We sell pool equipment under our own label and have it made under contract. We want a suction-side cleaner: a robot that drives itself round the pool floor on the owner's filter pump and sends the dirt up the hose to the filter.

1. Volume: 30,000 a year. It is a middle-priced product, and cost comes before refinement.
2. No electricity on board. The pump draws about 130 L/min, with up to 0.3 bar of vacuum at the far end of the hose.
3. It takes the standard 38 mm (1.5 inch) push-on hose cuff. The hose must not wind up, and can pull sideways with 40 N.
4. At least 7 m/min over a flat floor.
5. It finds its own way. It never goes more than 4 m without turning, and it turns by more than a right angle, not always by the same amount.
6. It swallows leaves, grit and gravel up to 10 mm.
7. Dropped in at any angle, it sinks and settles the right way up.
8. Standing on the floor, no more than 350 mm wide, 270 mm long and 270 mm high, for our carton. No more than 3.5 kg dry, without hose.
9. The owner lifts it out by hand, full of water: 80 N.
10. The owner clears a blockage without tools. Wearing parts come off with hand tools.
11. About three hours a day through the season, in chlorinated water and full sun. No rust, and no grease in the pool.
12. The maker moulds plastics and assembles by hand. Its moulds have at most two side slides, and it does no gluing or welding.

---

**What the pool gives and asks**

The only power is 130 L/min, or 2.2 kg of water a second. It must turn the wheels, steer, and still leave a way through for a 10 mm stone. The structural loads are 80 N on the handle, 40 N across the hose spigot, and a knock on one wheel at perhaps ten times the cleaner's weight.

**Two large wheels with the body between them**

Four wheels in a length of 270 mm can be about 130 mm across at most. A ring gear inside such a tyre would have about 55 teeth of module 1.5, a 5:1 step on an 11-tooth pinion. Two wheels of 215 mm take a ring of 111 teeth, a 10:1 step, and save two wheels with their bearings. I choose two. Each tyre is 37 mm wide, with one hump that lifts its side 8.5 mm once a turn.

The body hangs on the axle, so it needs weight low and buoyancy high. A 400 cm³ foam float lifts 4 N about 55 mm above the axle, or 0.22 N m. Two steel rods low in the body bring the righting moment to an estimated 0.4 N m. Flooded, the body hangs 8° nose down. The drive's reaction rears it to 4°, where the rear skirts reach their stops and carry it.

**A turbine that lets stones by**

The nozzle is 18 by 31 mm, so the jet leaves at 3.9 m/s and costs 7.5 kPa (½ρv²) of the 30 available. A 10 mm slot would give 7 m/s but take 24 kPa, and would jam on the stones we must pass.

The jet meets the vanes 32 mm from the axis. At 360 rpm they move at 1.2 m/s there, so the torque is 2.17 × (3.9 − 1.2) × 0.032 = 0.19 N m without losses. I count on 0.1 running and 0.2 stalled.

Vane tips run at radius 37 and the duct's floor lies at 41. Fixed vanes would leave 4 mm. So each of the five acetal vanes is hinged. Water holds its heel against the drum, and a stone folds it back 85°. A soft TPU flap steers water on to the vanes and bends for leaves.

**Thirty to one, through the nose**

The turbine sits on the wheel axis, where the body is deepest. The ring gears put the drive shaft 75 mm ahead of it. A direct 3:1 pair over that distance would need a gear 112 mm across, in a nose only 33 mm deep below the lid's seam. Two idlers bridge the distance instead, and the last gear is 47.5 mm across. With two idlers, water rising in front drives the cleaner forward.

The ratio is 36/12 × 111/11 = 30.3. At 360 rpm the wheels turn at 11.9 rpm, or 8.0 m/min. Torque at the wheels is 3.0 N m before gear losses. In water the cleaner weighs an estimated 4.6 N, so at a friction of 0.8 the tyres slip at 0.4 N m, not counting suction. Grip sets the pull, not the turbine.

Each wheel turns on two plastic ball bearings on a 15 mm stub axle. Ten times the full weight on one wheel, 21.5 mm out from the wall, gives 6.1 N m and 19 MPa in the ASA alone. A steel core in each stub adds to that. A sideways blow at the tyre's rim has five times the lever: about 95 MPa in the ASA alone, which bears roughly 45. The 6 mm core would have to take the rest at over 700 MPa, and would stay bent. So the stub needs a thicker section or core before release, and is then to be tested.

**Steering by a slow cam**

Stopping one wheel would turn the cleaner about that tyre, and half a turn would take 0.87 m of travel by the other. Reversing it takes 0.36 m and backs the cleaner out of a corner. So the left wheel carries a second, 80-tooth gear inside its ring. The left shaft swings on a ball, and a slide moves its pinion from one gear to the other: 6.15 mm at the slide, 7.2 at the pinion.

Six identical 3:1 gears on two shafts give 729:1 from one mould. One cam turn then takes 24 wheel turns, or 16.3 m. The cam has five notches with floors of 6 to 9°, so the turns differ.

Two springs push the slide into the notches, with 24 N in reverse. That is 21 N at the pinion. Tooth forces push back with 0.3 N m / 8.25 mm × tan 20° = 13 N when running and 26 N at stall. A wheel that jams in reverse can therefore throw its pinion out of mesh. That stays open: the springs must give more than 31 N at the slide in reverse, and the cam must be worked out again for their higher load.

**Fencing in the suction**

Four rollers in front and four hinged skirts behind close the gap to the floor. Each roller hides a crank with a 9.5 mm throw, so it climbs a stone alone. At the working lean it can rise at least 14 mm. All are of acetal, so that they sink.

**Hose, handle and lid**

The spigot's flange turns on an HDPE washer, to keep the hose from winding up. The 40 N pull bends the spigot by 1.3 N m where it leaves its collar: 0.6 MPa.

The handle is a hollow ASA bar. If its 2.5 by 20 mm front wall alone carried 80 N over 116 mm, it would see 14 MPa. Each rear arm screw pulls about 97 N. With the cleaner hanging from the handle, the lid tries to open, and the latch holds it with about 25 N. Trapped air leaves the lid's shoulders through the handle's arms and out of slots in its bar.

**Materials and moulds**

At 30,000 a year every plastic piece is moulded, with walls near 2.5 mm and 0.6° of draft as a rule. Outer shells are of ASA for the sun. Gears are of acetal, which runs in water without grease, the two drive shafts of glass-filled PBT, and the tyres of TPU. The chassis parts at the lid's seam and uses both permitted slides, for stub axles, cheek pockets and bores. Rods, springs and the stamped striker are of 316 steel. Bearings, inserts, bolts, dowels, clips and screws are bought. The 31 thread-forming screws are all 3.5 mm, in three lengths. There are no cables.

**Order of assembly and service**

Flap and throat go into the chassis first, then rotor, gears and cam into nests. The main shaft is pushed through the left stub before its threaded insert closes it. The second gear shaft, the gears to the wheels and the slide drop in from above, and the two drive shafts are pushed in from the sides. Two screwed caps close it all. Latch, rollers and skirts follow, then the lid with hood, float and swivel, and last the wheels.

The owner pulls the latch, and the lid takes the turbine's hood with it. A wheel comes off with one bolt under its cap. With the wheels off, an E-clip and a rod free the rollers.

**Check against the brief**

- Volume and cost: moulding suits 30,000 a year; not costed.
- Power: met, with nothing electric on board. The nozzle takes 7.5 kPa; the whole path is to be tested.
- Hose: the cuff fits, as the spigot tapers from 38.7 to 37.6 mm, and the spigot takes the 40 N. Whether it still turns easily under that pull is to be tested.
- Speed: 8.0 m/min by calculation, to be tested in water.
- Steering: met for distance, as one run and its turn take at most 3.3 m without slip. Turns are an estimated 260 to 330°, to be tested. For about 75° of each, the left wheel stands still between its gears. Stiffer springs are still needed, so that a wheel that jams in reverse stays in gear.
- Debris: met for 10 mm gravel, by size; leaves are to be tested. The passages let about 17 mm through, but the mouth's front lip runs 13 mm above the floor, and that is the real limit.
- Righting: an estimated 0.4 N m, to be tested. If it lands flat on a wheel, its weight in water holds it there with 4.6 × 0.104 = 0.48 N m, so it needs more float or domed wheel caps.
- Size: met, at 317 wide, 232 long and at most 250 high, humps included.
- Mass: met, at an estimated 2.9 kg.
- Lifting: the bar is safe at 14 MPa, as ASA bears roughly 45; screws, hinge ears and latch are to be tested.
- Clearing: met, as latch and lid open by hand. Service: hand tools reach every wearing part, but whether the wheel caps pry off undamaged is to be tested.
- Sun, chlorine and wear: materials chosen for them; life to be tested. No grease is used. Against rust all metal is stainless, to be proved in the same test. It is 316 or A4 except for the bearings' balls, whose grade is not yet set and should be 316 too.
- Moulds and assembly: met, with no more than two slides and no glue or welding. The two inserts are melted in with a hot tip; whether the maker has one is to be asked.

design.py (build123d, millimetres) builds the pieces and their assembly, and ends with product, the parts list, where each made piece names the folder of its shop programs. Its other words: bodies: what moves as one, the first standing still; joins: how the copies of a body hold; joints: a tree, each at 0 in the pose drawn; stops: copies that meet at the end of a range; loops: pins that close a linkage; couples: gears, screws, belts and cables; followers: pushed along until they touch; rolls: how it runs on the floor; springs: their two ends; order: each copy with the way it comes from, and how far; show: about six seconds of the product at work; along: threaded on before the wire is fixed; wobbles: wheels off centre; limbs: a latch, tab or flap that bends as part of its piece; yearly: how many are made in a year; spec: the ratings, loads, sizes and flows of such a product; turn: leaves its place by turning; drives: what moves each axis. Part 1 of 3:

FILE: design.py
"""Two-wheel suction pool cleaner: a water turbine drives both wheels and a slow cam that reverses the left one.

Pieces of the body are drawn about the wheel axis: x along it toward the cleaner's left, -y forward, z up.
Wheels and gears are drawn along their own z.
"""

import math
from functools import cache

from build123d import *


# General
WALL = 2.5
DRAFT = 0.6
PLAY = 0.25  # on the diameter of moulded running fits
LEAD = 0.5  # lead-in chamfers
# The body hangs on its axle, nose down: dry within 3 degrees of PITCH, flooded at 8. The drive rears it to 4, where the rear skirts carry it.
PITCH = 20
SCREW_D, PILOT_D, CLEAR_D, WELL_D, BOSS_D, BOSS_CORE_D = 3.5, 2.8, 3.8, 7.4, 7.4, 4.4  # 3.5 mm thread-forming screws
PILOT_DEPTH = 13

# Tyre and wheel; heights are measured outward from the tyre's inner face
TYRE_R, TYRE_W, WHEEL_X = 107.5, 37, 120
TREADS, GROOVE_W, GROOVE_DEPTH = 32, 7.5, 2.5
SHOULDER_W, SHOULDER_STEP = 5, 0.3
HUMP_R, HUMP_TOP, HUMP_BASE = 116, 14, 20
HUMP_WINDOW = [(106, -4.5), (113, -3.7), (113, 3.7), (106, 4.5)]
RIM_R, RIM_Z, TYRE_STRETCH = 100, (1, 33.5), 0.4
KEY_W, KEY_H, KEY_TOP, KEY_ANGLE = 3, 1.5, 30, 176.5  # ribs that drive the tyre
WEB_Z, TEETH_Z = 15, 3
HUB_R, HUB_Z, BEARING_ZS, HUB_BEAD = 16.5, (4, 26), (5, 18), 0.3
FLOOD_R, AIR_HOLE_R, AIR_HOLES, WHEEL_SCREW_Z = 29, 92.5, 10, 19.5
BEARING_BORE, BEARING_D, BEARING_W, BEARING_RING_D = 15, 28, 7, 19  # the sizes of bearing 6902
RACE_R, BEARING_BALL_D = 10.75, 3.5
DISC_R, DISH_R, DISH_FLOOR_R, DISH_Z, FACE_Z = 90, 80, 66, 27, 36.5
SPOKES, SPOKE_SCREW_R, STAR_SHOULDER, STAR_TOP = 5, 46, 32.5, 37.5
SPOKE_LEAD_EDGE = [(90, 21), (76, 17.5), (60, 14), (44, 13), (33, 15.5)]
SPOKE_TRAIL_EDGE = [(36, -14), (50, -13), (66, -14), (79, -12.5), (90, -13)]
SPOKE_CROTCH_R = 33
SPOKE_RIDGE = [(90, -11), (79, -9.5), (60, -5), (44, 2), (28, 10), (14, 16), (3, 19.5)]
CAP_R, CAP_TOP = 16, 38.5
CAP_CATCH, CAP_BARB, CAP_FINGER_W, CAP_ROOF_Z, CAP_FINGERS = 28.2, 0.6, 6, 35.3, 3
CAP_BEAD_Z = CAP_CATCH - 0.5
WHEEL_STANDS = {1: 53, -1: 0}  # ring teeth between each wheel's first spoke and its pinion

# Cover. Rows: angle from the front, crown radius, valley x, ridge x, ridge radius, edge radius
HALF_W, SEAM_Z, SEAM_GAP, REAR_Y = 117, 5, 0.3, 84
COVER_ROWS = [
    (0, 108, 26, 30, 108.4, 105),
    (15, 104.7, 36.5, 41, 105.3, 102),
    (30, 99.8, 44, 58, 104.2, 100.5),
    (45, 93.5, 52, 71.5, 103, 99),
    (60, 87.7, 57, 81, 101.6, 97.6),
    (75, 84, 59, 86, 100.2, 97),
    (90, 82.5, 60, 87.5, 98.3, 96.6),
    (105, 81, 60, 87, 96.5, 95),
    (120, 80.5, 58, 85, 95, 93.5),
    (135, 81, 55, 79, 93.5, 92),
    (150, 82, 49, 68, 91, 90),
    (165, 84, 42, 54, 88.5, 88),
    (180, 86.5, 35, 41, 87.3, 87),
]
NOSE_Y, NOSE_LEAN = -104.8, 7
BROW_TIP, BROW_END, FACET_CORNER = (37, -100.7, 23.5), (113, -83, 58), (114, -100, 5)
BEVEL_FOOT_X, BEVEL_ANGLE = 59, 16  # the bevel from the nose down to each facet
FACET_DEPTH, LAMP_DEPTH, FACET_CHAMFER = 0.4, 1.1, 2
LAMP = [(58, 20.5), (99, 21), (108, 52), (52.5, 26)]  # x and z of the sunk panel under each brow
NOTCH_BASE, NOTCH_TOP, NOTCH_Z = 39.5, 28.5, 14
SPIGOT_Y, OPENING_R, OPENING_BLEND = 2, 27.5, 1.5
COLLAR_Z, COLLAR_D, RECESS_HOLE_D = 69.5, 43.4, 39.8  # the floor of the recess round the spigot
TOP_SCREW_Y, TOP_SCREW_Z = -55, 68
HOOD_SCREWS = [(-40, 28), (40, 28)]
HINGE, HINGE_R, HINGE_PIN_D, HINGE_PIN_L, LUG_T, LID_SWING = (91, 5), 5.5, 4, 12, 4, 100

# Handle
HANDLE_Z, HANDLE_TOP, HANDLE_CROWN_R, HANDLE_SEAM_Y, HANDLE_EDGE_R = 79, 100, 2000, 3, 3.5
HANDLE_OUTSIDE = [(115.8, 68, 22), (72, 108, 24)]
HANDLE_INSIDE = [(58, 84, 8), (85, 53, 8)]
HANDLE_ROOT_X = 87.5
ARM_SCREWS = [(side * 101, y) for side in (-1, 1) for y in (14, 38)]
BAR_SCREWS, BAR_SCREW_Z = [(-36, 96), (36, 96)], 82.5
HANDLE_RIB_XS, HANDLE_RIB_Z, HANDLE_DRAIN_XS = (14, 52, 78), 90, (-65, 0, 65)
# Air leaves the cover's shoulders through the handle's arms, past gaps in its ribs, by slots in the back of its bar
AIR_WAY_X, AIR_WAY_TOP, RIB_GAP_Y = (93, 110), 93, (91, 98)
AIR_SLOT_XS, AIR_SLOT_L, AIR_SLOT_Z = (-26, 0, 26), 12, (92.5, 96)

# Chassis
PANEL, NOSE_SWEEP, NOSE_FLAT_X, NOSE_R = 1.2, 4.8, 59, 27.5
PANEL_EDGE = [(59, 5), (52, -9), (42, -20), (28, -27)]
BAND, BAND_EDGE = 0.6, [(44, -22), (58, -14.5, 20), (HALF_W, -10.3)]  # the raised band under the seam, and its crease
FLOOR_Z, WELL_R, DECK_Z = -28.5, 44, 3
CHEEK_X, CHEEK_POCKET_X = 108.5, 112
CHEEK = [(-97.5, -9), (-85, -42), (-70, -76, 45), (-32, -98, 40), (30, -98, 45), (74, -62, 45), (82.5, -12)]
VENT_XS, VENT_Y, VENT_L, VENT_W, VENT_SLANT = (54, 66, 78, 90, 102), -88, 12, 2.5, 30
STUB_END, STUB_LUG_R, STUB_PIN_L, BOLT_L, BOLT_WASHER_T = 145.2, 16, 20, 12, 2
INSERT_HOLE_D, INSERT_L = 6.4, 9.5  # for an M5 heat-set insert, 7.1 over its knurl
CHAMBER_X, CHAMBER_FRONT, CHAMBER_REAR, LIP_T, LIP_H = 28, -58.5, WELL_R - WALL, 1.1, 3
DUCT_X, DUCT_Y, DUCT_Z, KEEL_Z, CATCH_Z, CATCH_Y = 18, (3, 25), -78, -66, -61, (10.5, 17)
THROAT_KEY_W, THROAT_KEY_H, THROAT_KEY_TOP = 4, 2, -56  # the rib that lets the throat in one way round only
FRONT_BAFFLE_Y, FRONT_BAFFLE_Z, REAR_BAFFLE_Y, BAFFLE_T = -8.6, -80, 27.4, 2.2  # their outer faces
CHUTE_ANGLE, CHUTE_X, CHUTE_R, NOZZLE_GAP = 45, 15.7, 41, 18  # the jet passes 23 to 41 from the axle
REAR_RIB_X, REAR_RIB_Z, DRAIN_XS, DRAIN_Y = 80, 2, (-97, -40, 40, 97), 54
NEST_X, NEST_Y, NEST_GAP = (47, 88), 8, 0.5  # rails on which the gears lie until the main shaft is in

# Float. It lies above the axle and the heavy skirt rod low behind it, so that the flooded body rights itself, with up to 0.4 N m
FLOAT_X, FLOAT_Z, FLOAT_SQUEEZE = 111, (42, 72.5), 0.4
FLOAT_FRONT, FLOAT_REAR, FLOAT_BRIDGE_Y = -36, 64, 26

# Rollers and rear skirts
SEGMENTS, SEGMENT_PITCH, SEGMENT_L = 4, 54.5, 53.7
ROLLER_R, ROLLER_AXIS, ROLLER_ROD_D = 25, (-35, -75), 8
CARRIER_THROW, CARRIER_R, CARRIER_HALF, ROLLER_PLAY = 9.5, 16.5, 10, 0.6  # the crank inside each roller
SKIRT_ROD, SKIRT_ROD_D, SKIRT_DROP, SKIRT_FOOT_R, SKIRT_KNUCKLE_R, SKIRT_SWING = (38, -58), 12, 64, 9, 9, 36  # lifts 29 mm
SKIRT_T, SPUR_R, SKIRT_HEEL_R = 3, 17, 11
SKIRT_TRAIL = 1.2  # the angle at which a skirt's foot lies on the floor
SKIRT_HANG = -12  # how far it falls when the cleaner is lifted, too little to tuck under when it is set down
ROD_X, ROD_LEAD, CLIP_X = 118.5, 0.8, 115
ROLLER_CLIP, SKIRT_CLIP, CLIP_PLAY = (6, 12, 0.7), (9, 18.5, 1.1), 0.1  # E-clips DIN 6799: groove, outside and thickness
THROAT_Z, THROAT_MOUTH_X, NOZZLE_Z, THROAT_WALL, CLIP_TOP = -95, 34, -40.5, 2, -55

# Latch
LATCH_X, LATCH_PIVOT, LATCH_PIN_D, LATCH_PIN_X, LATCH_SWING = 20, (-96, -5.5), 3, 25, 12
LATCH_FACE = [(-103.4, -2.6, 1.5), (-103.4, -19.3, 24), (-83.5, -33.8, 6), (-85.2, -41, 1)]
LATCH_BACK = [(-82.8, -41.5, 1), (-80.7, -32.7, 8.5), (-100.3, -18.2, 21), (-100.3, -5.7, 0.6)]
WINDOW_Y, WINDOW_TOP = -87, -1.2
HOOK_X, HOOK_Y, HOOK_BARB, HOOK_GAP, HEEL_Z = 10, (-93.5, -90), 3.3, 0.5, -24.5
STRIKER_Z, STRIKER_T, STRIKER_SCREWS = 17.7, 1.5, [(-17, -89), (17, -89)]
KEEPER_Z, KEEPER_SCREWS = 8.5, [(-29, -89.5), (29, -89.5)]
LATCH_SPRING_D, LATCH_WIRE, LATCH_SPRING_L, LATCH_PIP_D = 6, 0.6, 18, 4.4
LATCH_COILS, LATCH_FREE = 8, 24

# Turbine, hood and swivel
SHAFT_D, SHAFT_X = 6, (-63, 134.5)
ROTOR_R, ROTOR_X, DRUM_R, SOCKET_R, ROTOR_HUB_R = 40, 24, 13.8, 11.8, 9  # drum and socket to their flats
VANES, VANE_T, VANE_KNEE, VANE_BEND, VANE_BEND_R, VANE_TIP = 5, 2.9, 27.5, 50, 12, 12.5
VANE_PIVOT, VANE_EYE_R, VANE_PIN_D, VANE_PIN_LS, VANE_HEEL = 18, 3.8, 3, (16, 7), 4.6
VANE_FOLD = 85  # a folded vane lets an 18 mm stone by, as mouth and nozzle do
FLAP_Y, FLAP_FOOT, FLAP_SLOT_Z, FLAP_TIP, FLAP_X, FLAP_SWING = -50, 3, -17, (-38.5, 8), 23, 25
FLAP_BARB, FLAP_BARB_ZS = 0.3, (-23, -20)
HOOD_TOP, NECK_R, NECK_Z, BORE_R = 47, 19.5, 54, 16.5
WASHER_T, FLANGE_R, FLANGE_T, RETAINER_Z = 1.5, 22, 2.8, 58.8
SPIGOT_D, SPIGOT_TOP, SPIGOT_LIP_R = 38, 107, 0.6  # takes a 38 mm (1.5 inch) push-on pool hose cuff

# Gears
PRESSURE_ANGLE, BACKLASH, FACE_W = 20, 0.16, 8  # backlash in modules
DRIVE_M, TURBINE_TEETH, IDLER_TEETH, COUPLING_TEETH, DRIVE_X = 1.25, 12, 18, 36, -50
WHEEL_M, PINION_TEETH, RING_TEETH, SUN_TEETH, WHEEL_SHIFT = 1.5, 11, 111, 80, 0.35
STEP_M, STEP_PINION, STEP_WHEEL, STEP_SHIFT, STEPS = 1, 12, 36, 0.3, 6
STEP_X, STEP_PITCH, STEP_W, STEP_PLAY = 38.5, 8.8, 7.5, 0.2
IDLER_YS = [-DRIVE_M * (TURBINE_TEETH + n * IDLER_TEETH) / 2 for n in (1, 3)]
DRIVE_Y = -WHEEL_M * (RING_TEETH - PINION_TEETH) / 2
LAY_Y = -STEP_M * (STEP_PINION + STEP_WHEEL) / 2
PINION_X = (WHEEL_X + 1.5, WHEEL_X + WEB_Z - 0.7)
BAY_HALF, IDLER_HALF = 6.5, 6.25
SPINDLE_X, IDLER_PIN_D, IDLER_PIN_L, LAY_PIN_X, LAY_PIN_L = 31, 4, 32, 34.8, 60  # dowels ISO 2338
LAY_CRADLE_XS, LAY_CRADLE_Y, LAY_ENTRY = (35.5, 91.6), (-35, -14), 4
COUPLING_HUB_R, COUPLING_NECK_R, COUPLING_HUB_Z, HEX_AF, HEX_DEPTH = 9, 7.3, (-12, 17), 8.5, 16
BALL_X, BALL_D, CROSS_PIN_D, CROSS_PIN_L, JOURNAL_D = -37.5, 11, 3, 16, 11.5
BUSH_R, BUSH_NOSE_R, BUSH_RIB_X, BUSH_FLANGE_X = 8.7, 7.8, 104.5, HALF_W - WALL - 0.3
CAP_PLATE_Z = 14
RETAINER_SCREWS = [(-96, -87.5), (-105, -58), (-68, -58), (-68, 12), (-37.8, -30)]  # on both sides of the bush and of the idlers
SLIDE_CAP_SCREWS, CAP_RIB_H = [(84, -88), (88.3, -40), (46, -54)], 7  # the second beside the lay shaft's outer cradle

# Steering
CAM_X, CAM_R, CAM_LOW_R, CAM_TAIL_R, CAM_HUB_X = 104, 40, 33.6, 5, (91, 114.2)
CAM_FALL, CAM_RISE, CAM_FLOORS = 4, 23, (6, 9, 6.5, 8, 7.5)  # five turns of 260 to 330 degrees between runs of 2.45 m
CAM_EASE = 0.63  # the share of its lift that a ramp gives in its first half, where the springs are weakest
CAM_PHASE, CAM_ROLLER_R, CAM_PIN_D, CAM_PIN_L = -1, 5, 4, 18
CAM_PIN_PRESS = 0.1  # the roller runs on a plain dowel ISO 2338, pressed into the slide's fork
SLIDE_X, SLIDE_HALF, SLIDE_BACK, SLIDE_TRAVEL, SLIDE_GAP = 9.7, 9, 19, 6.15, 0.2
SLIDE_Y = DRIVE_Y - 0.4  # the cam lifts the slide past the pitch point by the play of cam, roller and journal
STEERING_SPRING_D, STEERING_WIRE, STEERING_SPRING_L, STEERING_PIP_D, SPRING_X = 9, 0.9, 12.6, 6.4, 5
STEERING_COILS, STEERING_FREE, PIP_L = 9, 29, 3  # the pair gives 24 N in reverse and 39 N forward

SIDES = (-1, 1)
SUBTRACT, INTERSECT = Mode.SUBTRACT, Mode.INTERSECT


def tan(angle):
    return math.tan(math.radians(angle))


def polar(radius, angle):
    return radius * math.cos(math.radians(angle)), radius * math.sin(math.radians(angle))


def turned_by(point, angle):
    return tuple(Vector(*point).rotate(Axis.Z, angle))[:2]


ROLLER_ROD = tuple(Vector(ROLLER_AXIS) - Vector(polar(CARRIER_THROW, -PITCH)))[:2]


def level(z):
    return Plane.XY.offset(z)


def across(x):
    """The plane at x, with coordinates y and z."""
    return Plane.YZ.offset(x)


def facing(y):
    """The plane at y, with coordinates x and z; its normal points forward."""
    return Plane.XZ.offset(-y)


def both_sides(shape):
    return [shape, shape.mirror(Plane.YZ)]


def mirrored(corners):
    """A half outline on the +x side, completed by its mirror image."""
    return [*corners, *[(-x, *rest) for x, *rest in reversed(corners)]]


def rectangle(u0, u1, v0, v1, radius=0):
    return [(u0, v0, radius), (u1, v0, radius), (u1, v1, radius), (u0, v1, radius)]


def outline(corners, plane=Plane.XY, inset=0):
    """A sketch through corners (u, v) or (u, v, fillet radius), offset inward by inset."""
    points = [Vector(*corner[:2]) for corner in corners]
    hand = math.copysign(1, sum(a.cross(b).Z for a, b in zip(points, points[1:] + points[:1])))
    runs = []
    for before, point, after, corner in zip(points[-1:] + points, points, points[1:] + points[:1], corners):
        into, out = (point - before).normalized(), (after - point).normalized()
        point += Vector(0, 0, hand).cross(into + out) * inset / (1 + into.dot(out))
        if len(corner) < 3 or not corner[2]:
            runs.append([point])
            continue
        radius = max(corner[2] - math.copysign(1, hand * into.cross(out).Z) * inset, 0.3)
        half = math.radians(into.get_angle(out)) / 2
        reach = radius * math.tan(half)
        runs.append([point - into * reach, point + (out - into).normalized() * radius * (1 / math.cos(half) - 1), point + out * reach])
    edges = []
    for run, following in zip(runs, runs[1:] + runs[:1]):
        if len(run) == 3:
            edges.append(Edge.make_three_point_arc(*run))
        edges.append(Edge.make_line(run[-1], following[0]))
    return plane * Face(Wire(edges))


def ruled(*sketches):
    return Solid.make_loft([sketch.outer_wire() for sketch in sketches], ruled=True)


def drafted(corners, plane, height, draft=DRAFT, inset=0):
    """An outline extruded by height; it narrows on the way by draft, or widens if that is negative."""
    return ruled(outline(corners, plane, inset), outline(corners, plane.offset(height), inset + abs(height) * tan(draft)))


def drafted_both(corners, plane, height, draft=DRAFT):
    """An outline extruded by height to both sides of a parting plane."""
    ends = [outline(corners, plane.offset(side * height), height * tan(draft)) for side in SIDES]
    return ruled(ends[0], outline(corners, plane), ends[1])


def post(at, start, end, diameter, draft=DRAFT, plane=Plane.XY):
    """A round post along the plane's normal, of that diameter at start, narrowing toward end by draft."""
    radii = [diameter / 2, diameter / 2 - abs(end - start) * tan(draft)][:: 1 if end > start else -1]
    base = plane * Location((*at, min(start, end)))
    return base * (Solid.make_cone(*radii, abs(end - start)) if draft else Solid.make_cylinder(diameter / 2, abs(end - start)))


def pilot(at, mouth, floor):
    """A thread-forming screw's hole with its lead-in."""
    way = math.copysign(1, floor - mouth)
    radius = PILOT_D / 2 + 0.05
    side = [
        (0, mouth - way * 0.2), (radius + 0.55, mouth - way * 0.2), (radius, mouth + way * 0.6),
        (radius - abs(floor - mouth) * tan(DRAFT), floor), (0, floor),
    ]
    return Pos(*at) * lathed(side)


def running_bore(start, waist, end, shaft_d=SHAFT_D):
    """A gear's bore for the shaft: narrowest at waist, where the mould's pins meet, with a lead-in at each mouth."""
    radius = (shaft_d + PLAY) / 2

    def mouth(z, outward):
        wide = radius + abs(z - waist) * tan(DRAFT)
        return [(wide, z - outward * 0.4), (wide + 0.4, z), (0, z)]

    return lathed([(radius, waist), *mouth(end, 1), *reversed(mouth(start, -1))])


def lathed(corners):
    """An outline (radius, z) revolved about z."""
    return Solid.revolve(outline(corners, Plane.XZ), 360, Axis.Z)


def upright(x0, x1, y0, y1, top, bottom=-WELL_R):
    """A rib or pad of these sizes at its free edge, widening toward its root."""
    return drafted(rectangle(x0, x1, y0, y1), level(top), bottom - top, -DRAFT)


def cradle(x0, x1, y, radius, z=0, top=12, entry=0):
    """The cutter of a round-bottomed notch that is open upward, and longer toward the front by entry."""
    lean = 3
    foot, flare = z - radius, radius * tan(45 - lean / 2)
    wide = flare + (top - foot) * tan(lean)
    return drafted(
        [(y - entry - wide, top), (y - entry - flare, foot, radius - 0.02), (y + flare, foot, radius - 0.02), (y + wide, top)],
        across(x0), x1 - x0, 0,
    )


def lug(corners, x0, x1, parting):
    """A plate of that outline in y and z, thickest at the parting height."""
    reach = 40
    slab = drafted_both(rectangle(x0, x1, -150, 150), level(parting), reach)
    return (drafted(corners, across(x0 - 1), x1 - x0 + 2, 0) & slab).solid()


def gear(module, teeth, z, shift=0, inset=0, tip=1, root=1.25, backlash=BACKLASH):
    """The sketch of a spur gear at height z, with a tooth on +x, offset inward by inset."""
    pitch_r, angle = module * teeth / 2, math.radians(PRESSURE_ANGLE)
    base_r = pitch_r * math.cos(angle)
    tip_r, root_r = pitch_r + (shift + tip) * module - inset, pitch_r + (shift - root) * module - inset
    thickness = module * (math.pi / 2 + 2 * shift * math.tan(angle) - backlash / 2) - 2 * inset / math.cos(angle)

    def flank(radius, side, tooth):
        roll = math.acos(base_r / max(radius, base_r))
        half = thickness / 2 / pitch_r + math.tan(angle) - angle - math.tan(roll) + roll
        return Vector(*polar(radius, 360 * tooth / teeth + side * math.degrees(half)), z)

    foot_r = max(root_r, base_r)
    radii = (foot_r, foot_r + (tip_r - foot_r) * 0.45, tip_r)
    edges = []
    for tooth in range(teeth):
        for side in SIDES:
            edges.append(Edge.make_three_point_arc(*[flank(radius, side, tooth) for radius in radii]))
            if foot_r > root_r:
                edges.append(Edge.make_line(flank(root_r, side, tooth), flank(foot_r, side, tooth)))
        edges.append(Edge.make_line(flank(tip_r, -1, tooth), flank(tip_r, 1, tooth)))
        edges.append(Edge.make_line(flank(root_r, 1, tooth), flank(root_r, -1, tooth + 1)))
    return Face(Wire(edges))


def gear_root(module, teeth, shift=0):
    return module * (teeth / 2 + shift - 1.25)


def wheel_pinion(z):
    """The pinion that ends each drive shaft, standing on z."""
    width = PINION_X[1] - PINION_X[0]
    return ruled(
        gear(WHEEL_M, PINION_TEETH, z, WHEEL_SHIFT, tip=0.9, root=1.45),
        gear(WHEEL_M, PINION_TEETH, z + width, WHEEL_SHIFT, width * tan(DRAFT), tip=0.9, root=1.45),
    )


# Cover and handle


def cover_section(row, wall):
    """The cover's outline in the plane through the axle at the row's angle."""
    angle, crown_r, valley_x, ridge_x, ridge_r, edge_r = row
    forward, up = polar(1, angle)

    def place(x, radius):
        return Vector(x, -forward * radius, up * radius)

    def side(radius):
        return HALF_W - wall - (up * radius - SEAM_Z) * tan(DRAFT)

    inner_r, flank = 12 - wall, ridge_x - valley_x
    half = [
        (side(inner_r), inner_r, 0), (side(edge_r), edge_r - wall, HANDLE_EDGE_R - wall / 2),
        (ridge_x, ridge_r - wall, min(1.2, flank / 4)), (valley_x, crown_r - wall, min(5, flank / 3)),
    ]
    corners = mirrored(half)
    points = [place(x, radius) for x, radius, _ in corners]
    edges, last = [], points[0]
    for before, point, after, (*_, blend) in zip(points, points[1:], points[2:], corners[1:]):
        start, end = (point + (neighbour - point).normalized() * blend for neighbour in (before, after))
        edges += [Edge.make_line(last, start), Edge.make_bezier(start, point, end)]
        last = end
    return Wire([*edges, Edge.make_line(last, points[-1]), Edge.make_line(points[-1], points[0])])


def beyond(plane, size=150):
    """A block on the side of the plane to which its normal points."""
    return plane * Pos(-size, -size) * Solid.make_box(2 * size, 2 * size, size)


def nose_plane(depth=0):
    return Plane((0, NOSE_Y, SEAM_Z), (1, 0, 0), (0, -1, tan(NOSE_LEAN))).offset(-depth)


def facet_plane(depth=0):
    tip, end, corner = Vector(BROW_TIP), Vector(BROW_END), Vector(FACET_CORNER)
    return Plane(tip, z_dir=(corner - tip).cross(end - tip)).offset(-FACET_DEPTH - depth)


def brow_cut(wall):
    """The wedge that leaves a flat facet below the left brow, and a bevel toward the nose."""
    tip, end = Vector(BROW_TIP), Vector(BROW_END)
    brow = Plane(tip, z_dir=(end - tip).cross(Vector(0, tan(2), 1))).offset(-wall)
    top, foot = Vector(tip.X, NOSE_Y + (tip.Z - SEAM_Z) * tan(NOSE_LEAN), tip.Z), Vector(BEVEL_FOOT_X, NOSE_Y, SEAM_Z)
    bevel = Plane(top, z_dir=nose_plane().z_dir.rotate(Axis(foot, top - foot), BEVEL_ANGLE)).offset(-wall)
    return (beyond(facet_plane(wall * 1.15)) & beyond(brow, 120) & beyond(bevel, 130)).solid()


def facet_chamfer():
    """The bevel along the left facet's outer edge."""
    face = facet_plane()
    edge = Axis((HALF_W - FACET_CHAMFER - 0.3, 0, NOTCH_Z), (0, 1, 0)).intersect(face)
    return beyond(Plane(edge, z_dir=face.z_dir + Vector(1, 0, 0)))


def lamp_cut():
    """The sunk panel in the left facet; its upper wall is the flattest, for draft."""
    face = facet_plane()

    def rim(depth):
        sketch = Pos(0, 0, -1.3 * depth) * outline(LAMP, facing(0), 2.45 * depth)
        return Face(Wire.make_polygon([Axis(tuple(corner), (0, 1, 0)).intersect(face.offset(-depth)) for corner in sketch.vertices()]))

    return ruled(rim(-0.8), rim(LAMP_DEPTH))


def handle_seat(wall):
    """The step in the left shoulder on which the handle's arm lies."""
    elbow_x, elbow_y, _ = HANDLE_INSIDE[-1]
    step = [
        (HANDLE_ROOT_X, HANDLE_SEAM_Y), (HALF_W + 10, HANDLE_SEAM_Y), (HALF_W + 10, REAR_Y), (elbow_x - 12, REAR_Y),
        (elbow_x - 12, elbow_y + 11), (elbow_x, elbow_y - 3),
    ]
    return drafted(step, level(HANDLE_Z - wall), 30, -DRAFT, -0.15 - wall)


@cache
def cover_form(wall):
    """The solid that the cover's outside, or with wall its inside, bounds."""
    with BuildPart() as form:
        add(Solid.make_loft([cover_section(row, wall) for row in COVER_ROWS]))
        add(beyond(nose_plane(wall)), mode=SUBTRACT)
        add(beyond(Plane((0, REAR_Y - wall, SEAM_Z), (1, 0, 0), (0, 1, tan(3)))), mode=SUBTRACT)
        for cutter in both_sides(brow_cut(wall)) + both_sides(handle_seat(wall)):
            add(cutter, mode=SUBTRACT)
        split(bisect_by=level(SEAM_Z + SEAM_GAP - wall / 2))
    return form.part


def air_ways(y0, y1, bottom):
    """The windows, between y0 and y1, by which air passes from the cover's shoulders into the handle's arms."""
    return both_sides(drafted(rectangle(*AIR_WAY_X, y0, y1), level(bottom), AIR_WAY_TOP - bottom, 1.5))


def cover_notches():
    """Openings from below: for the nose, the stub axles, the drive shafts and the air."""
    nose = mirrored([(NOTCH_BASE + SEAM_GAP, SEAM_Z), (NOTCH_TOP + SEAM_GAP / 2, NOTCH_Z + SEAM_GAP)])
    shaft = [(DRIVE_Y - 13, SEAM_Z), (DRIVE_Y - 11, 13, 5), (DRIVE_Y + 16, 13, 5), (DRIVE_Y + 18, SEAM_Z)]
    axle = [(-STUB_LUG_R - 3, SEAM_Z), (-STUB_LUG_R + 1, STUB_LUG_R + 1, 12), (STUB_LUG_R - 1, STUB_LUG_R + 1, 12), (STUB_LUG_R + 3, SEAM_Z)]
    sides = [cutter for corners in (shaft, axle) for cutter in both_sides(drafted(corners, across(HALF_W - 6), 10, 0))]
    air = air_ways(HANDLE_SEAM_Y - WALL - 2, HANDLE_SEAM_Y + 0.7, HANDLE_Z - WALL - 1)
    return [drafted(nose, facing(NOSE_Y + 8), 12, 0), *sides, *air]


def cover_openings():
    """Holes from above: the spigot's recess, the top screw's well and the handle's screw holes."""
    top = (0, TOP_SCREW_Y)
    well = post(top, TOP_SCREW_Z, HANDLE_Z, WELL_D, -1) + post(top, RETAINER_Z + WALL, TOP_SCREW_Z, CLEAR_D, -1)
    recess = post(
        (0, SPIGOT_Y), COLLAR_Z + WALL, HANDLE_TOP, 2 * OPENING_R - 0.5, -1.5,
    ) + post((0, SPIGOT_Y), COLLAR_Z, COLLAR_Z + WALL, RECESS_HOLE_D, -1.5)
    return [recess, well, *[post(at, HANDLE_Z - WALL, HANDLE_Z + 1, CLEAR_D, -1) for at in ARM_SCREWS]]


def hinge_ear():
    """The cover's left hinge ear; its heel meets the chassis when the cover is open."""
    y, z = HINGE
    heel_r, heel_round = 9, 1.5
    heel = polar(heel_r, LID_SWING - 90 - math.degrees(math.asin((y - REAR_Y - heel_round) / heel_r)))
    corners = [
        (REAR_Y - 2, z + 14), (REAR_Y - 2, z + 0.5), (y - HINGE_R, z + 0.5), (y - HINGE_R + 0.6, z - HINGE_R, 4),
        (y + heel[0] + 2.4, z + heel[1] - 1.6, heel_round), (y + HINGE_R + 0.5, z + 4, 5),
    ]
    return lug(corners, HALF_W - 2 * LUG_T - 0.3, HALF_W - LUG_T - 0.3, SEAM_Z + SEAM_GAP)


def hinge_bore(diameter):
    return post(HINGE, HALF_W - 3 * LUG_T - 1, HALF_W + 1, diameter, 0, Plane.YZ)


def on_opening(edge):
    """Whether an edge is part of the mouth of the spigot's recess."""
    points = [edge @ share for share in (0.1, 0.5, 0.9)]
    return all(point.Z > COLLAR_Z + 2 * WALL and abs(math.hypot(point.X, point.Y - SPIGOT_Y) - OPENING_R) < 0.5 for point in points)


@cache
def make_cover():
    with BuildPart() as room:
        add(cover_form(WALL))
        add(post((0, SPIGOT_Y), COLLAR_Z, HANDLE_TOP, 2 * OPENING_R + 4, -1.5), mode=SUBTRACT)
        add(post((0, TOP_SCREW_Y), RETAINER_Z + WALL, HANDLE_TOP, WELL_D + 3.6, -1), mode=SUBTRACT)
        add([post(at, RETAINER_Z + WALL, HANDLE_TOP, BOSS_D, -1) for at in HOOD_SCREWS], mode=SUBTRACT)
        add([post(at, STRIKER_Z + STRIKER_T, HANDLE_Z, BOSS_D - 0.3, -DRAFT) for at in STRIKER_SCREWS], mode=SUBTRACT)
    with BuildPart() as cover:
        add(cover_form(0))
        add(both_sides(lamp_cut()) + both_sides(facet_chamfer()), mode=SUBTRACT)
        add(both_sides(hinge_ear()))
        add(room.part, mode=SUBTRACT)
        add(cover_notches() + cover_openings() + both_sides(hinge_bore(HINGE_PIN_D + PLAY)), mode=SUBTRACT)
        add([pilot(at, RETAINER_Z + WALL, COLLAR_Z + 4) for at in HOOD_SCREWS], mode=SUBTRACT)
        add([pilot(at, STRIKER_Z + STRIKER_T, 41) for at in STRIKER_SCREWS], mode=SUBTRACT)
        fillet([edge for edge in cover.edges() if on_opening(edge)], OPENING_BLEND)
    return cover.part


def handle_plan(front):
    """The handle seen from above, with its arms ending at y = front."""
    arm = [*HANDLE_INSIDE, (HANDLE_ROOT_X, front), (HANDLE_OUTSIDE[0][0], front), *HANDLE_OUTSIDE]
    return mirrored(arm)


def handle_form(wall):
    """The solid that the handle's outside, or with wall its inside, bounds."""
    with BuildPart() as form:
        add(drafted(handle_plan(HANDLE_SEAM_Y), level(HANDLE_Z), HANDLE_TOP - HANDLE_Z + 2, DRAFT, wall))
        with Locations((0, 0, HANDLE_TOP - HANDLE_CROWN_R)):
            Cylinder(HANDLE_CROWN_R - wall, 300, rotation=(90, 0, 0), mode=INTERSECT)
        crown = form.faces().sort_by(SortBy.AREA)[-2:].sort_by(Axis.Z)[-1]
        fillet([edge for edge in crown.edges() if edge.center().Y > HANDLE_SEAM_Y + 2 * WALL], HANDLE_EDGE_R - wall)
    return form.part


def arm_windows():
    return air_ways(HANDLE_SEAM_Y - 1, HANDLE_SEAM_Y + WALL + 1, HANDLE_Z - 1)


def air_slots(reach):
    """The slots in the back of the handle's bar."""
    inside = HANDLE_OUTSIDE[-1][1] - WALL - 1
    return [drafted(rectangle(x - AIR_SLOT_L / 2, x + AIR_SLOT_L / 2, *AIR_SLOT_Z, 1.5), facing(inside), -reach, -DRAFT) for x in AIR_SLOT_XS]


@cache
def make_handle():
    inside_top = HANDLE_TOP - WALL / 2
    spans = (HANDLE_INSIDE[-1][1] + 2, RIB_GAP_Y[0]), (RIB_GAP_Y[1], HANDLE_OUTSIDE[-1][1] + 2)
    ribs = [upright(x - 0.7, x + 0.7, *span, HANDLE_RIB_Z, HANDLE_TOP) for x in HANDLE_RIB_XS for span in spans]
    with BuildPart() as room:
        add(handle_form(WALL))
        add([post(at, HANDLE_Z + WALL, inside_top, BOSS_D, -1) for at in ARM_SCREWS], mode=SUBTRACT)
        add([post(at, BAR_SCREW_Z + WALL, inside_top, BOSS_D, -1) for at in BAR_SCREWS], mode=SUBTRACT)
        add([rib for left in ribs for rib in both_sides(left)], mode=SUBTRACT)
    with BuildPart() as handle:
        add(handle_form(0))
        add(room.part, mode=SUBTRACT)
        add([pilot(at, HANDLE_Z + WALL, HANDLE_TOP - 5.5) for at in ARM_SCREWS], mode=SUBTRACT)
        add([pilot(at, BAR_SCREW_Z + WALL, HANDLE_TOP - 3) for at in BAR_SCREWS], mode=SUBTRACT)
        add(arm_windows() + air_slots(2 * WALL), mode=SUBTRACT)
    return handle.part


@cache
def make_handle_base():
    """A tray that closes the handle from below; its rim bears on the handle's ribs, and its drains let the handle flood."""
    plan, drains = handle_plan(HANDLE_SEAM_Y), [(x, BAR_SCREWS[0][1]) for x in HANDLE_DRAIN_XS]
    with BuildPart() as base:
        add(drafted(plan, level(HANDLE_Z), HANDLE_RIB_Z - HANDLE_Z, 1, WALL + 0.15))
        add(drafted(plan, level(HANDLE_Z + WALL), HANDLE_RIB_Z - HANDLE_Z, -1, WALL + 2), mode=SUBTRACT)
        gap = rectangle(*AIR_WAY_X, HANDLE_SEAM_Y, HANDLE_SEAM_Y + 3 * WALL)
        add(both_sides(drafted(gap, level(HANDLE_Z + WALL), HANDLE_RIB_Z - HANDLE_Z, -1)), mode=SUBTRACT)
        add([post(at, HANDLE_Z + 1, BAR_SCREW_Z + WALL, WELL_D + 4.6, 1) for at in BAR_SCREWS])
        add([post(at, BAR_SCREW_Z, HANDLE_Z - 1, WELL_D, -1) for at in BAR_SCREWS], mode=SUBTRACT)
        add([post(at, BAR_SCREW_Z + 5, HANDLE_Z - 1, CLEAR_D, -1) for at in BAR_SCREWS + ARM_SCREWS + drains], mode=SUBTRACT)
    return base.part


# Wheel


def tread_groove():
    """One groove, on +x; it opens toward both sidewalls, for draft."""
    floor_r, outer_r = TYRE_R - GROOVE_DEPTH, TYRE_R + 2
    corners = [(floor_r, -GROOVE_W / 2 + 0.4), (outer_r, -GROOVE_W / 2 - 0.4), (outer_r, GROOVE_W / 2 + 0.4), (floor_r, GROOVE_W / 2 - 0.4)]
    return drafted_both(corners, level(TYRE_W / 2), TYRE_W / 2 + 1, -1)


def rim_key(inset=0):
    """One of the ribs by which the gear wheel drives the tyre, on +x."""
    return drafted(
        rectangle(RIM_R - 2, RIM_R + KEY_H, -KEY_W / 2, KEY_W / 2), level(RIM_Z[0] if not inset else -1),
        KEY_TOP - RIM_Z[0] - 20 * inset, DRAFT, inset,
    )


@cache
def make_tyre():
    """It is stretched over the rim's keys, and its lip is caught under the wheel disc."""
    middle, shoulder_r, lip_r = TYRE_W / 2, TYRE_R - 0.35, DISC_R - 4
    seat = [(RIM_R - TYRE_STRETCH - (z - RIM_Z[0]) * tan(DRAFT), z) for z in (0, RIM_Z[1])]
    lip = [
        (DISC_R + 3.5, RIM_Z[1]), (DISC_R + 3, FACE_Z - 2 * WALL), (lip_r, FACE_Z - 2 * WALL), (lip_r + 0.1, FACE_Z - WALL),
        (DISC_R + 0.1, FACE_Z - WALL), (DISC_R + 0.2, FACE_Z),
    ]
    edge = [(shoulder_r + 0.05, SHOULDER_W), (shoulder_r - SHOULDER_STEP, SHOULDER_W - 0.3), (shoulder_r - SHOULDER_STEP - 0.05, 2.7, 3), (TYRE_R - 4, 0)]
    tread = [*[(r, TYRE_W - z, *rest) for r, z, *rest in reversed(edge)], (TYRE_R, middle), *edge]
    hump = [(TYRE_R - 4, -HUMP_BASE / 2), (HUMP_R, -HUMP_TOP / 2, 2), (HUMP_R, HUMP_TOP / 2, 2), (TYRE_R - 4, HUMP_BASE / 2)]
    with BuildPart() as tyre:
        revolve(outline(seat + lip + tread, Plane.XZ), Axis.Z)
        with PolarLocations(0, TREADS, 180 / TREADS):
            add(tread_groove(), mode=SUBTRACT)
        add(drafted_both(hump, level(middle), middle - 1, 1))
        add(drafted_both([(*corner, 1) for corner in HUMP_WINDOW], level(middle), middle + 1, -1), mode=SUBTRACT)
        with PolarLocations(0, TREADS):
            add(rim_key(-0.12), mode=SUBTRACT)
    return tyre.part


def dish(drop=0):
    """The wheel disc's face, from the dish's floor outward, lowered by drop."""
    slope = math.atan2(FACE_Z - DISH_Z, DISH_R - DISH_FLOOR_R)
    shift = drop * math.tan(slope / 2)
    return [(DISH_FLOOR_R + shift, DISH_Z - drop), (DISH_R + shift, FACE_Z - drop)]


def spoke_places():
    return [polar(SPOKE_SCREW_R, 360 * spoke / SPOKES) for spoke in range(SPOKES)]


@cache
def make_wheel_disc():
    bore_r = HUB_R + 0.2
    with BuildPart() as disc:
        side = [(bore_r + 0.1, DISH_Z), *dish(), (DISC_R - 0.1, FACE_Z, 0.6), (DISC_R, FACE_Z - WALL), *reversed(dish(WALL)), (bore_r, DISH_Z - WALL)]
        revolve(outline(side, Plane.XZ), Axis.Z)
        add([post(at, DISH_Z - WALL - 1, DISH_Z + 1, BOSS_D + 0.3, -1) for at in spoke_places()], mode=SUBTRACT)
    return disc.part


def star_scoop(wall):
    """The hollow between two spokes: a U with steep sides that opens into facets up to the spokes' ridges."""
    step = 360 / SPOKES

    def sketch(lead, trail, z):
        lead, trail = [Vector(*point, z) for point in lead], [Vector(*point, z) for point in trail]
        far = Vector(*polar(130, step / 2), z)
        return Face(Wire([spline(lead, end=round_end), spline(trail, start=round_end), Edge.make_line(trail[-1], far), Edge.make_line(far, lead[0])]))

    def spline(points, start=None, end=None):
        ways = [start or points[1] - points[0], end or points[-1] - points[-2]]
        return Edge.make_spline(points, [Vector(way).normalized() for way in ways])

    def edge_at(z, inset):
        crotch = polar(SPOKE_CROTCH_R - inset, step / 2)
        return sketch(
            [*[(u, v - inset) for u, v in SPOKE_LEAD_EDGE], crotch],
            [crotch, *[turned_by((u, v + inset), step) for u, v in SPOKE_TRAIL_EDGE]], z,
        )

    round_end = Vector(*polar(1, step / 2 + 90))
    lower = [edge_at(DISH_Z - 4, wall - 0.6), edge_at(STAR_SHOULDER - wall, wall)]
    round_end = None
    lead = [(u, v + 0.3) for u, v in SPOKE_RIDGE]
    trail = [turned_by((u, v - 0.3), step) for u, v in reversed(SPOKE_RIDGE[:-2])]
    return ruled(*lower, sketch(lead, [lead[-1], *trail], STAR_TOP + 0.2 - wall))


def star_form(wall):
    """The solid that the star's outside, or with wall its inside, bounds."""
    if wall:
        side = [(0, DISH_Z - 2), (DISH_FLOOR_R + 8, DISH_Z - 2), (DISH_FLOOR_R + 7, STAR_TOP - wall), (0, STAR_TOP - wall)]
    else:
        side = [(0, DISH_Z), *dish(), (DISH_R - 0.1, STAR_TOP), (0, STAR_TOP)]
    with BuildPart() as form:
        revolve(outline(side, Plane.XZ), Axis.Z)
        with PolarLocations(0, SPOKES):
            add(star_scoop(wall), mode=SUBTRACT)
    return form.part


def cap_bore():
    """The star's middle, behind whose lower edge the cap's fingers catch."""
    return post((0, 0), CAP_CATCH, CAP_TOP, 2 * CAP_R + 0.3, -1)


@cache
def make_star_trim():
    boss_z = WHEEL_SCREW_Z + WALL + 0.1
    with BuildPart() as room:
        add(star_form(2))
        add(post((0, 0), CAP_CATCH, CAP_TOP, 2 * CAP_R + 4, -1), mode=SUBTRACT)
        add([post(at, DISH_Z - 4, CAP_TOP, BOSS_D - 0.2, -DRAFT) for at in spoke_places()], mode=SUBTRACT)
    with BuildPart() as star:
        add(star_form(0))
        add(room.part, mode=SUBTRACT)
        add([post(at, boss_z, DISH_Z + 1, BOSS_D - 0.4, -DRAFT) for at in spoke_places()])
        add([cap_bore(), *[pilot(at, boss_z, STAR_TOP - 3.5) for at in spoke_places()]], mode=SUBTRACT)
    return star.part


def cap_skirt():
    """The outside of the cap's skirt, from the dome down to its foot."""
    return [(CAP_R - 0.1, CAP_TOP - 1, 1), (CAP_R + 0.02, CAP_BEAD_Z), (CAP_R - 0.2, HUB_Z[1] + 0.1)]


@cache
def make_centre_cap():
    """It stands on the gear wheel's hub and snaps into the star with three fingers."""
    foot, half = HUB_Z[1] + 0.1, CAP_FINGER_W / 2
    dome = [(0, CAP_TOP), (CAP_R / 2, CAP_TOP, 60)]
    inside = [(CAP_R - 1.15, foot), (CAP_R - 1.3, CAP_ROOF_Z, 0.6), (0, CAP_ROOF_Z)]
    ledge = [(CAP_R - 0.5, CAP_CATCH - 0.1), (CAP_R + CAP_BARB - 0.02, CAP_CATCH - 0.1)]
    bead = [*ledge, (CAP_R + CAP_BARB, CAP_BEAD_Z), (CAP_R - 0.5, foot + 0.1)]
    barb = lathed(bead) & drafted_both(rectangle(0, CAP_R + 2, -half - 0.5, half + 0.5), level(CAP_BEAD_Z), 3)
    slits = [drafted(rectangle(CAP_R - 3, CAP_R + 2, y - 0.7, y + 0.7), level(foot - 1), CAP_ROOF_Z - foot + 0.3) for y in (-half - 0.6, half + 0.6)]
    pry_slot = drafted_both(rectangle(CAP_R - 2, CAP_R + 2, -1.6, 1.6), level(CAP_ROOF_Z), 10, -1)
    with BuildPart() as cap:
        revolve(outline(dome + cap_skirt() + inside, Plane.XZ), Axis.Z)
        with PolarLocations(0, CAP_FINGERS, 90):
            add(barb)
            add(slits, mode=SUBTRACT)
        with PolarLocations(0, CAP_FINGERS, 30):
            add([post((CAP_R, 0), CAP_TOP - 1.3, CAP_TOP + 0.2, 18, -60), pry_slot], mode=SUBTRACT)
    return cap.part


@cache
def make_gear_wheel():
    """Each bearing snaps past a bead against the hub's shoulder."""
    (hub0, hub1), (inner_z, outer_z) = HUB_Z, BEARING_ZS
    seat_r, shoulder_r, web_top = BEARING_D / 2 + 0.025, BEARING_D / 2 - 1.5, WEB_Z + WALL
    ring_r = WHEEL_M * (RING_TEETH / 2 + WHEEL_SHIFT + 1.4) + WALL
    sun_r = gear_root(WHEEL_M, SUN_TEETH, -WHEEL_SHIFT) - WALL
    lean = (WEB_Z - TEETH_Z) * tan(DRAFT)
    inner_seat = [
        (seat_r + 0.1, hub0), (seat_r - HUB_BEAD, inner_z - 0.35), (seat_r, inner_z - 0.05), (seat_r, inner_z + BEARING_W),
        (shoulder_r, inner_z + BEARING_W),
    ]
    outer_seat = [
        (shoulder_r + 0.1, outer_z), (seat_r, outer_z), (seat_r, outer_z + BEARING_W + 0.05),
        (seat_r - HUB_BEAD, outer_z + BEARING_W + 0.35), (seat_r + 0.1, hub1),
    ]
    rim_top_r = RIM_R - (RIM_Z[1] - RIM_Z[0]) * tan(DRAFT)
    outer = [
        (HUB_R, hub1), (HUB_R + 0.1, web_top), (RIM_R - 3.6, web_top), (RIM_R - 2.9, web_top + 0.7), (RIM_R - 2.6, RIM_Z[1]),
        (rim_top_r - LEAD, RIM_Z[1]), (rim_top_r + LEAD * tan(DRAFT), RIM_Z[1] - LEAD), (RIM_R, RIM_Z[0]),
    ]
    inner = [(RIM_R - 2.2, RIM_Z[0]), (RIM_R - 2.5, WEB_Z - 0.7), (RIM_R - 3.2, WEB_Z), (HUB_R + 0.2, WEB_Z), (HUB_R, hub0)]
    with BuildPart() as ring:
        add(post((0, 0), WEB_Z, TEETH_Z, 2 * ring_r))
        loft(
            [gear(WHEEL_M, RING_TEETH, z, WHEEL_SHIFT, inset, 1.4, 0.95, -BACKLASH) for z, inset in ((TEETH_Z, -lean), (WEB_Z, 0))],
            ruled=True, mode=SUBTRACT,
        )
    with BuildPart() as sun:
        loft([gear(WHEEL_M, SUN_TEETH, z, -WHEEL_SHIFT, inset, backlash=BACKLASH / 2) for z, inset in ((TEETH_Z, lean), (WEB_Z, 0))], ruled=True)
        add(post((0, 0), WEB_Z, TEETH_Z - 1, 2 * sun_r, -DRAFT), mode=SUBTRACT)
    with BuildPart() as wheel:
        revolve(outline(inner_seat + outer_seat + outer + inner, Plane.XZ), Axis.Z)
        with PolarLocations(0, TREADS, KEY_ANGLE):
            add(rim_key())
        with PolarLocations(0, SPOKES, 180 / SPOKES):
            add(upright(HUB_R - 1, sun_r + 1, -0.9, 0.9, WEB_Z - 7, WEB_Z + 1))
        add([post(at, web_top - 1, DISH_Z - WALL, WELL_D + 4.8, 1) for at in spoke_places()])
        add(wheel_holes(), mode=SUBTRACT)
        add([ring.part, sun.part])
    return wheel.part


def wheel_holes():
    """The gear wheel's screw holes, the windows through which it floods, and the holes by which its air leaves."""
    windows = [post(polar(FLOOD_R, 360 * n / SPOKES), WEB_Z + WALL, WEB_Z - 1, 16, -1) for n in range(SPOKES)]
    air_holes = [post(polar(AIR_HOLE_R, 360 * n / AIR_HOLES), WEB_Z + WALL, WEB_Z - 1, 4, -1) for n in range(AIR_HOLES)]
    seat_z = WHEEL_SCREW_Z + WALL
    screw = post((0, 0), WHEEL_SCREW_Z, WEB_Z - 1, WELL_D, -1) + post((0, 0), seat_z, WHEEL_SCREW_Z, CLEAR_D, -1) + post((0, 0), seat_z, DISH_Z, BOSS_D, -1)
    return windows + air_holes + [Pos(*at) * screw for at in spoke_places()]


# Chassis


def tub_profile(nose, top):
    """The tub's side view: nose, floor, the well under turbine and cam, and rear wall."""
    well_corner = WELL_R * math.sqrt(2)
    step_y = well_corner + FLOOR_Z
    front = [(nose - (top - SEAM_Z) * tan(1.5), top), (nose + (SEAM_Z - FLOOR_Z) * tan(1.5), FLOOR_Z, NOSE_R)]
    rear = [(REAR_Y - (SEAM_Z - FLOOR_Z) * tan(1.5), FLOOR_Z, 18), (REAR_Y + (top - SEAM_Z) * tan(1.5), top)]
    return [*front, (-step_y, FLOOR_Z, 4), (0, -well_corner, WELL_R), (step_y, FLOOR_Z, 4), *rear]


def tub_form(inset, top, half_width=HALF_W):
    """The tub as a solid; its nose is swept back toward the wheels."""
    nose = NOSE_Y + PANEL
    stations = [(-half_width, nose + NOSE_SWEEP), (-NOSE_FLAT_X, nose), (NOSE_FLAT_X, nose), (half_width, nose + NOSE_SWEEP)]
    return ruled(*[outline(tub_profile(y, top + inset), across(x), inset) for x, y in stations])

def nose_panel():
    """The raised panel round the latch."""
    front = tub_profile(NOSE_Y + PANEL, SEAM_Z - PANEL)[:2]
    skin = drafted([*front, (-60, FLOOR_Z), (-60, SEAM_Z - PANEL)], across(-70), 140, 0, -PANEL)
    with BuildPart() as panel:
        add(skin)
        extrude(outline(mirrored(PANEL_EDGE[::-1] + [(PANEL_EDGE[0][0] + 1, SEAM_Z + 2)]), facing(-80)), 30, dir=(0, -1, 0), mode=INTERSECT)
    return panel.part


def nose_band():
    """The band under the seam, from each side of the raised panel to the wheel."""
    with BuildPart() as band:
        add(tub_form(-BAND, SEAM_Z))
        edge = [*BAND_EDGE, (HALF_W, SEAM_Z + 2)]
        extrude(outline(mirrored(edge[::-1]), facing(-80)), 30, dir=(0, -1, 0), mode=INTERSECT)
    return band.part


def nose_tab():
    """The rise of the nose that fills the cover's notch."""
    back = NOSE_Y + PANEL + WALL
    with BuildPart() as tab:
        extrude(outline(mirrored([(NOTCH_BASE, SEAM_Z), (NOTCH_TOP, NOTCH_Z)]), facing(back)), 6, dir=(0, -1, 0))
        add([beyond(nose_plane()), beyond(Plane((0, back, SEAM_Z), (1, 0, 0), (0, 1, tan(1))))], mode=SUBTRACT)
        add(drafted(rectangle(-LATCH_X - 2, LATCH_X + 2, NOSE_Y - 8, NOSE_Y + 1.1, 1), level(SEAM_Z + 1.5), 12, -1), mode=SUBTRACT)
    return tab.part


def cheek():
    lean = Plane((CHEEK_X, 0, SEAM_Z), z_dir=(-1, 0, -tan(DRAFT)))
    return (drafted(CHEEK, across(CHEEK_X - 1), HALF_W - CHEEK_X + 1, 0) - beyond(lean)).solid()


def cheek_pocket():
    """The coring of the left cheek, from outside."""
    depth = CHEEK_POCKET_X - HALF_W
    with BuildPart() as pocket:
        add(drafted(CHEEK, across(HALF_W), depth, 2, WALL))
        add(drafted(tub_profile(NOSE_Y + PANEL + NOSE_SWEEP, SEAM_Z), across(HALF_W + 1), depth - 2, -2, -0.2), mode=SUBTRACT)
        add(
            [post(at, CLIP_X - 0.4, CHEEK_X, diameter + 5, -2, Plane.YZ) for at, diameter in ((ROLLER_ROD, ROLLER_ROD_D), (SKIRT_ROD, SKIRT_ROD_D))],
            mode=SUBTRACT,
        )
    return pocket.part.solids().sort_by(SortBy.VOLUME)[-1]


def side_bores(side):
    """One side's holes along x: rods, hinge pin and the stub axle, which holds the main shaft on the left and a pin on the right."""
    start, mouth, insert_x, insert_r = CHEEK_X - 1, CLIP_X - 0.4, STUB_END - INSERT_L - 1, INSERT_HOLE_D / 2
    bores = [hinge_bore(HINGE_PIN_D - 0.04)]
    for at, diameter in ((ROLLER_ROD, ROLLER_ROD_D), (SKIRT_ROD, SKIRT_ROD_D)):
        radius = (diameter + PLAY) / 2
        hole = [(0, start), (radius, start), (radius, mouth - LEAD), (radius + LEAD, mouth), (radius + LEAD, HALF_W + 1), (0, HALF_W + 1)]
        bores.append(Plane.YZ * Pos(*at) * lathed(hole))
    seat_r = SHAFT_D / 2 + 0.07 if side == 1 else SHAFT_D / 2 - 0.02
    seat = [(seat_r, HALF_W - 4), (insert_r - 0.02 if side == 1 else seat_r, insert_x - LEAD)]
    lead_in = [(insert_r, insert_x), (insert_r, STUB_END - LEAD), (insert_r + LEAD, STUB_END), (insert_r + LEAD, STUB_END + 1)]
    bores.append(Plane.YZ * lathed([(0, HALF_W - 4), *seat, *lead_in, (0, STUB_END + 1)]))
    return bores if side == 1 else [bore.mirror(Plane.YZ) for bore in bores]


def stub_axle():
    """The left stub axle, with gussets that are also the inner bearing's shoulder."""
    seat_r, shoulder_x = BEARING_BORE / 2 - 0.02, WHEEL_X + BEARING_ZS[0]
    with BuildPart() as stub:
        revolve(
            outline([(0, HALF_W - 1), (seat_r, HALF_W - 1), (seat_r, STUB_END - LEAD), (seat_r - LEAD, STUB_END), (0, STUB_END)], Plane.XZ),
            Axis.Z,
        )
        gusset = ruled(
            outline(rectangle(4, STUB_LUG_R - 1, -1.1, 1.1), level(HALF_W - 1)),
            outline(rectangle(4, BEARING_RING_D / 2, -0.9, 0.9), level(shoulder_x)),
        )
        with PolarLocations(0, 6):
            add(gusset)
    return Plane.YZ * stub.part


def side_lugs():
    """The left wall's rise round the axle, and the two lugs between which the cover's ear turns."""
    y, z = HINGE
    rise = [(-STUB_LUG_R - 2, SEAM_Z - 1), (-STUB_LUG_R + 1.5, STUB_LUG_R, 11), (STUB_LUG_R - 1.5, STUB_LUG_R, 11), (STUB_LUG_R + 2, SEAM_Z - 1)]
    knuckle = [
        (REAR_Y - 2, z - 17), (y + HINGE_R, z - 3, 8), (y + HINGE_R - 0.1, z + HINGE_R, 5), (y - HINGE_R + 0.2, z + HINGE_R, 5),
        (y - HINGE_R, z), (REAR_Y - 2, z),
    ]
    outside = beyond(across(HALF_W))
    flush = [(lug(corners, HALF_W - thickness, HALF_W + 2, SEAM_Z) - outside).solid() for corners, thickness in ((rise, WALL), (knuckle, LUG_T))]
    return [*flush, lug(knuckle, HALF_W - 3 * LUG_T - 0.6, HALF_W - 2 * LUG_T - 0.6, SEAM_Z)]


def jet_plane(arm):
    """The plane along the jet that passes the axle at this distance; its normal points to the axle."""
    normal = Vector(0, *polar(1, CHUTE_ANGLE))
    return Plane(normal * -arm, (1, 0, 0), normal)


def chute(half_width, arm, rear):
    """A wedge between the inlet and the turbine's well, along whose floor the jet runs forward on to the vanes."""
    front, top = polar(-arm, CHUTE_ANGLE)
    block = drafted(rectangle(-half_width, half_width, front, rear), level(KEEL_Z), top - KEEL_Z, -DRAFT)
    return (block & beyond(jet_plane(arm))).solid()


def keel():
    """The inlet duct with its chute, and the two baffles that fence the suction in behind the rollers."""
    y0, y1 = DUCT_Y
    root = -WELL_R + 12
    duct = drafted(rectangle(-DUCT_X, DUCT_X, y0, y1, 2), level(DUCT_Z), root - DUCT_Z, -DRAFT, -2)
    baffles = [
        upright(-CHEEK_X - 2, CHEEK_X + 2, FRONT_BAFFLE_Y, FRONT_BAFFLE_Y + BAFFLE_T, FRONT_BAFFLE_Z, root),
        upright(-CHEEK_X - 2, CHEEK_X + 2, REAR_BAFFLE_Y - BAFFLE_T, REAR_BAFFLE_Y, KEEL_Z, root),
    ]
    pads = upright(-DUCT_X - 4.8, DUCT_X + 4.8, CATCH_Y[0] - 3.2, CATCH_Y[1] + 3.2, CLIP_TOP - 1, root)
    braces = [upright(x - 1, x + 1, FRONT_BAFFLE_Y + 1, REAR_BAFFLE_Y - 1, KEEL_Z + 12, root) for x in (-82, -52, 52, 82)]
    return [duct, chute(CHUTE_X + WALL, CHUTE_R + WALL, y0), *baffles, pads, *braces]


def chamber_plan():
    return rectangle(-CHAMBER_X, CHAMBER_X, CHAMBER_FRONT, CHAMBER_REAR, 1)


def boss_tops():
    return [(at, DECK_Z) for at in RETAINER_SCREWS + SLIDE_CAP_SCREWS] + [(at, KEEPER_Z) for at in KEEPER_SCREWS]


def bay_walls():
    """All that stands on the tub's floor."""
    nose, depth = NOSE_Y - 5, -WELL_R - DECK_Z
    right_in, right_out, channel_x = DRIVE_X + BAY_HALF, DRIVE_X - BAY_HALF, CAM_X - SLIDE_X - SLIDE_GAP
    seat_y, stop_y = SLIDE_Y - SLIDE_HALF - STEERING_SPRING_L, SLIDE_Y + SLIDE_BACK + SLIDE_TRAVEL
    nest_z = -math.sqrt((STEP_M * (STEP_WHEEL / 2 - STEP_SHIFT + 1) + NEST_GAP) ** 2 - NEST_Y**2)
    chamber = drafted(chamber_plan(), level(DECK_Z), depth, -DRAFT, -WALL) + drafted(chamber_plan(), level(DECK_Z), LIP_H, 5, -LIP_T - 0.1)
    chamber -= [drafted(chamber_plan(), level(DECK_Z), depth, DRAFT), drafted(chamber_plan(), level(DECK_Z), LIP_H, -1)]
    slot = rectangle(-FLAP_X - 0.3, FLAP_X + 0.3, FLAP_Y - FLAP_FOOT / 2, FLAP_Y + FLAP_FOOT / 2)
    walls = [
        drafted(slot, level(FLAP_SLOT_Z), FLOOR_Z - FLAP_SLOT_Z, -DRAFT, -2) - drafted(slot, level(FLAP_SLOT_Z), FLOOR_Z - FLAP_SLOT_Z),
        upright(right_in, right_in + WALL, IDLER_YS[1] - 7, IDLER_YS[0] + 7, DECK_Z),
        upright(right_out - WALL, right_out, nose, CHAMBER_REAR + 1, DECK_Z),
        upright(-BUSH_RIB_X, -BUSH_RIB_X + WALL, nose, DRIVE_Y + 15, DECK_Z),
        upright(LAY_CRADLE_XS[0], LAY_CRADLE_XS[0] + WALL, *LAY_CRADLE_Y, DECK_Z),
        *[upright(*NEST_X, y, y + 2, nest_z) for y in (NEST_Y, -NEST_Y - 2)],
        upright(HALF_W - 7, HALF_W, -1, 1, -CAM_TAIL_R - NEST_GAP),
        upright(channel_x - WALL, channel_x, nose, LAY_CRADLE_Y[1], DECK_Z),
        upright(-HALF_W, HALF_W, CHAMBER_REAR + 0.2, CHAMBER_REAR + 2.3, REAR_RIB_Z),
        *both_sides(upright(REAR_RIB_X, REAR_RIB_X + 2, CHAMBER_REAR + 1, REAR_Y, REAR_RIB_Z)),
        *both_sides(upright(LATCH_X + 1, LATCH_X + 1 + WALL, nose, LATCH_PIVOT[0] + 4.5, LATCH_PIVOT[1] + LATCH_PIN_D / 2)),
        *[upright(channel_x - 1, HALF_W, y, y + 2, -SLIDE_HALF - SLIDE_GAP) for y in (SLIDE_Y - 2, SLIDE_Y + 14)],
        upright(channel_x - 1, HALF_W, stop_y, stop_y + 2, -SLIDE_HALF + 3.5),
        upright(channel_x - 1, HALF_W, SLIDE_Y - SLIDE_HALF - 2.1, SLIDE_Y - SLIDE_HALF - 0.1, -SLIDE_HALF + 4),
        upright(channel_x - 1, HALF_W, nose, seat_y + 2, DECK_Z),
        *[upright(*span, y - 1, y + 1, DECK_Z) for y in (-10, 10) for span in ((-HALF_W, 24 - HALF_W), (HALF_W - 7, HALF_W))],
        *[post(at, top, -WELL_R, BOSS_D, -1) for at, top in boss_tops()],
    ]
    return [chamber, *walls]


def clip_ledges():
    """The windows in the inlet's sides: the throat's clips catch on their sills, and are pushed free through them."""
    return drafted(rectangle(-DUCT_X - 2.6, DUCT_X + 2.6, CATCH_Y[0] - 1, CATCH_Y[1] + 1), level(CATCH_Z), 32, -DRAFT)
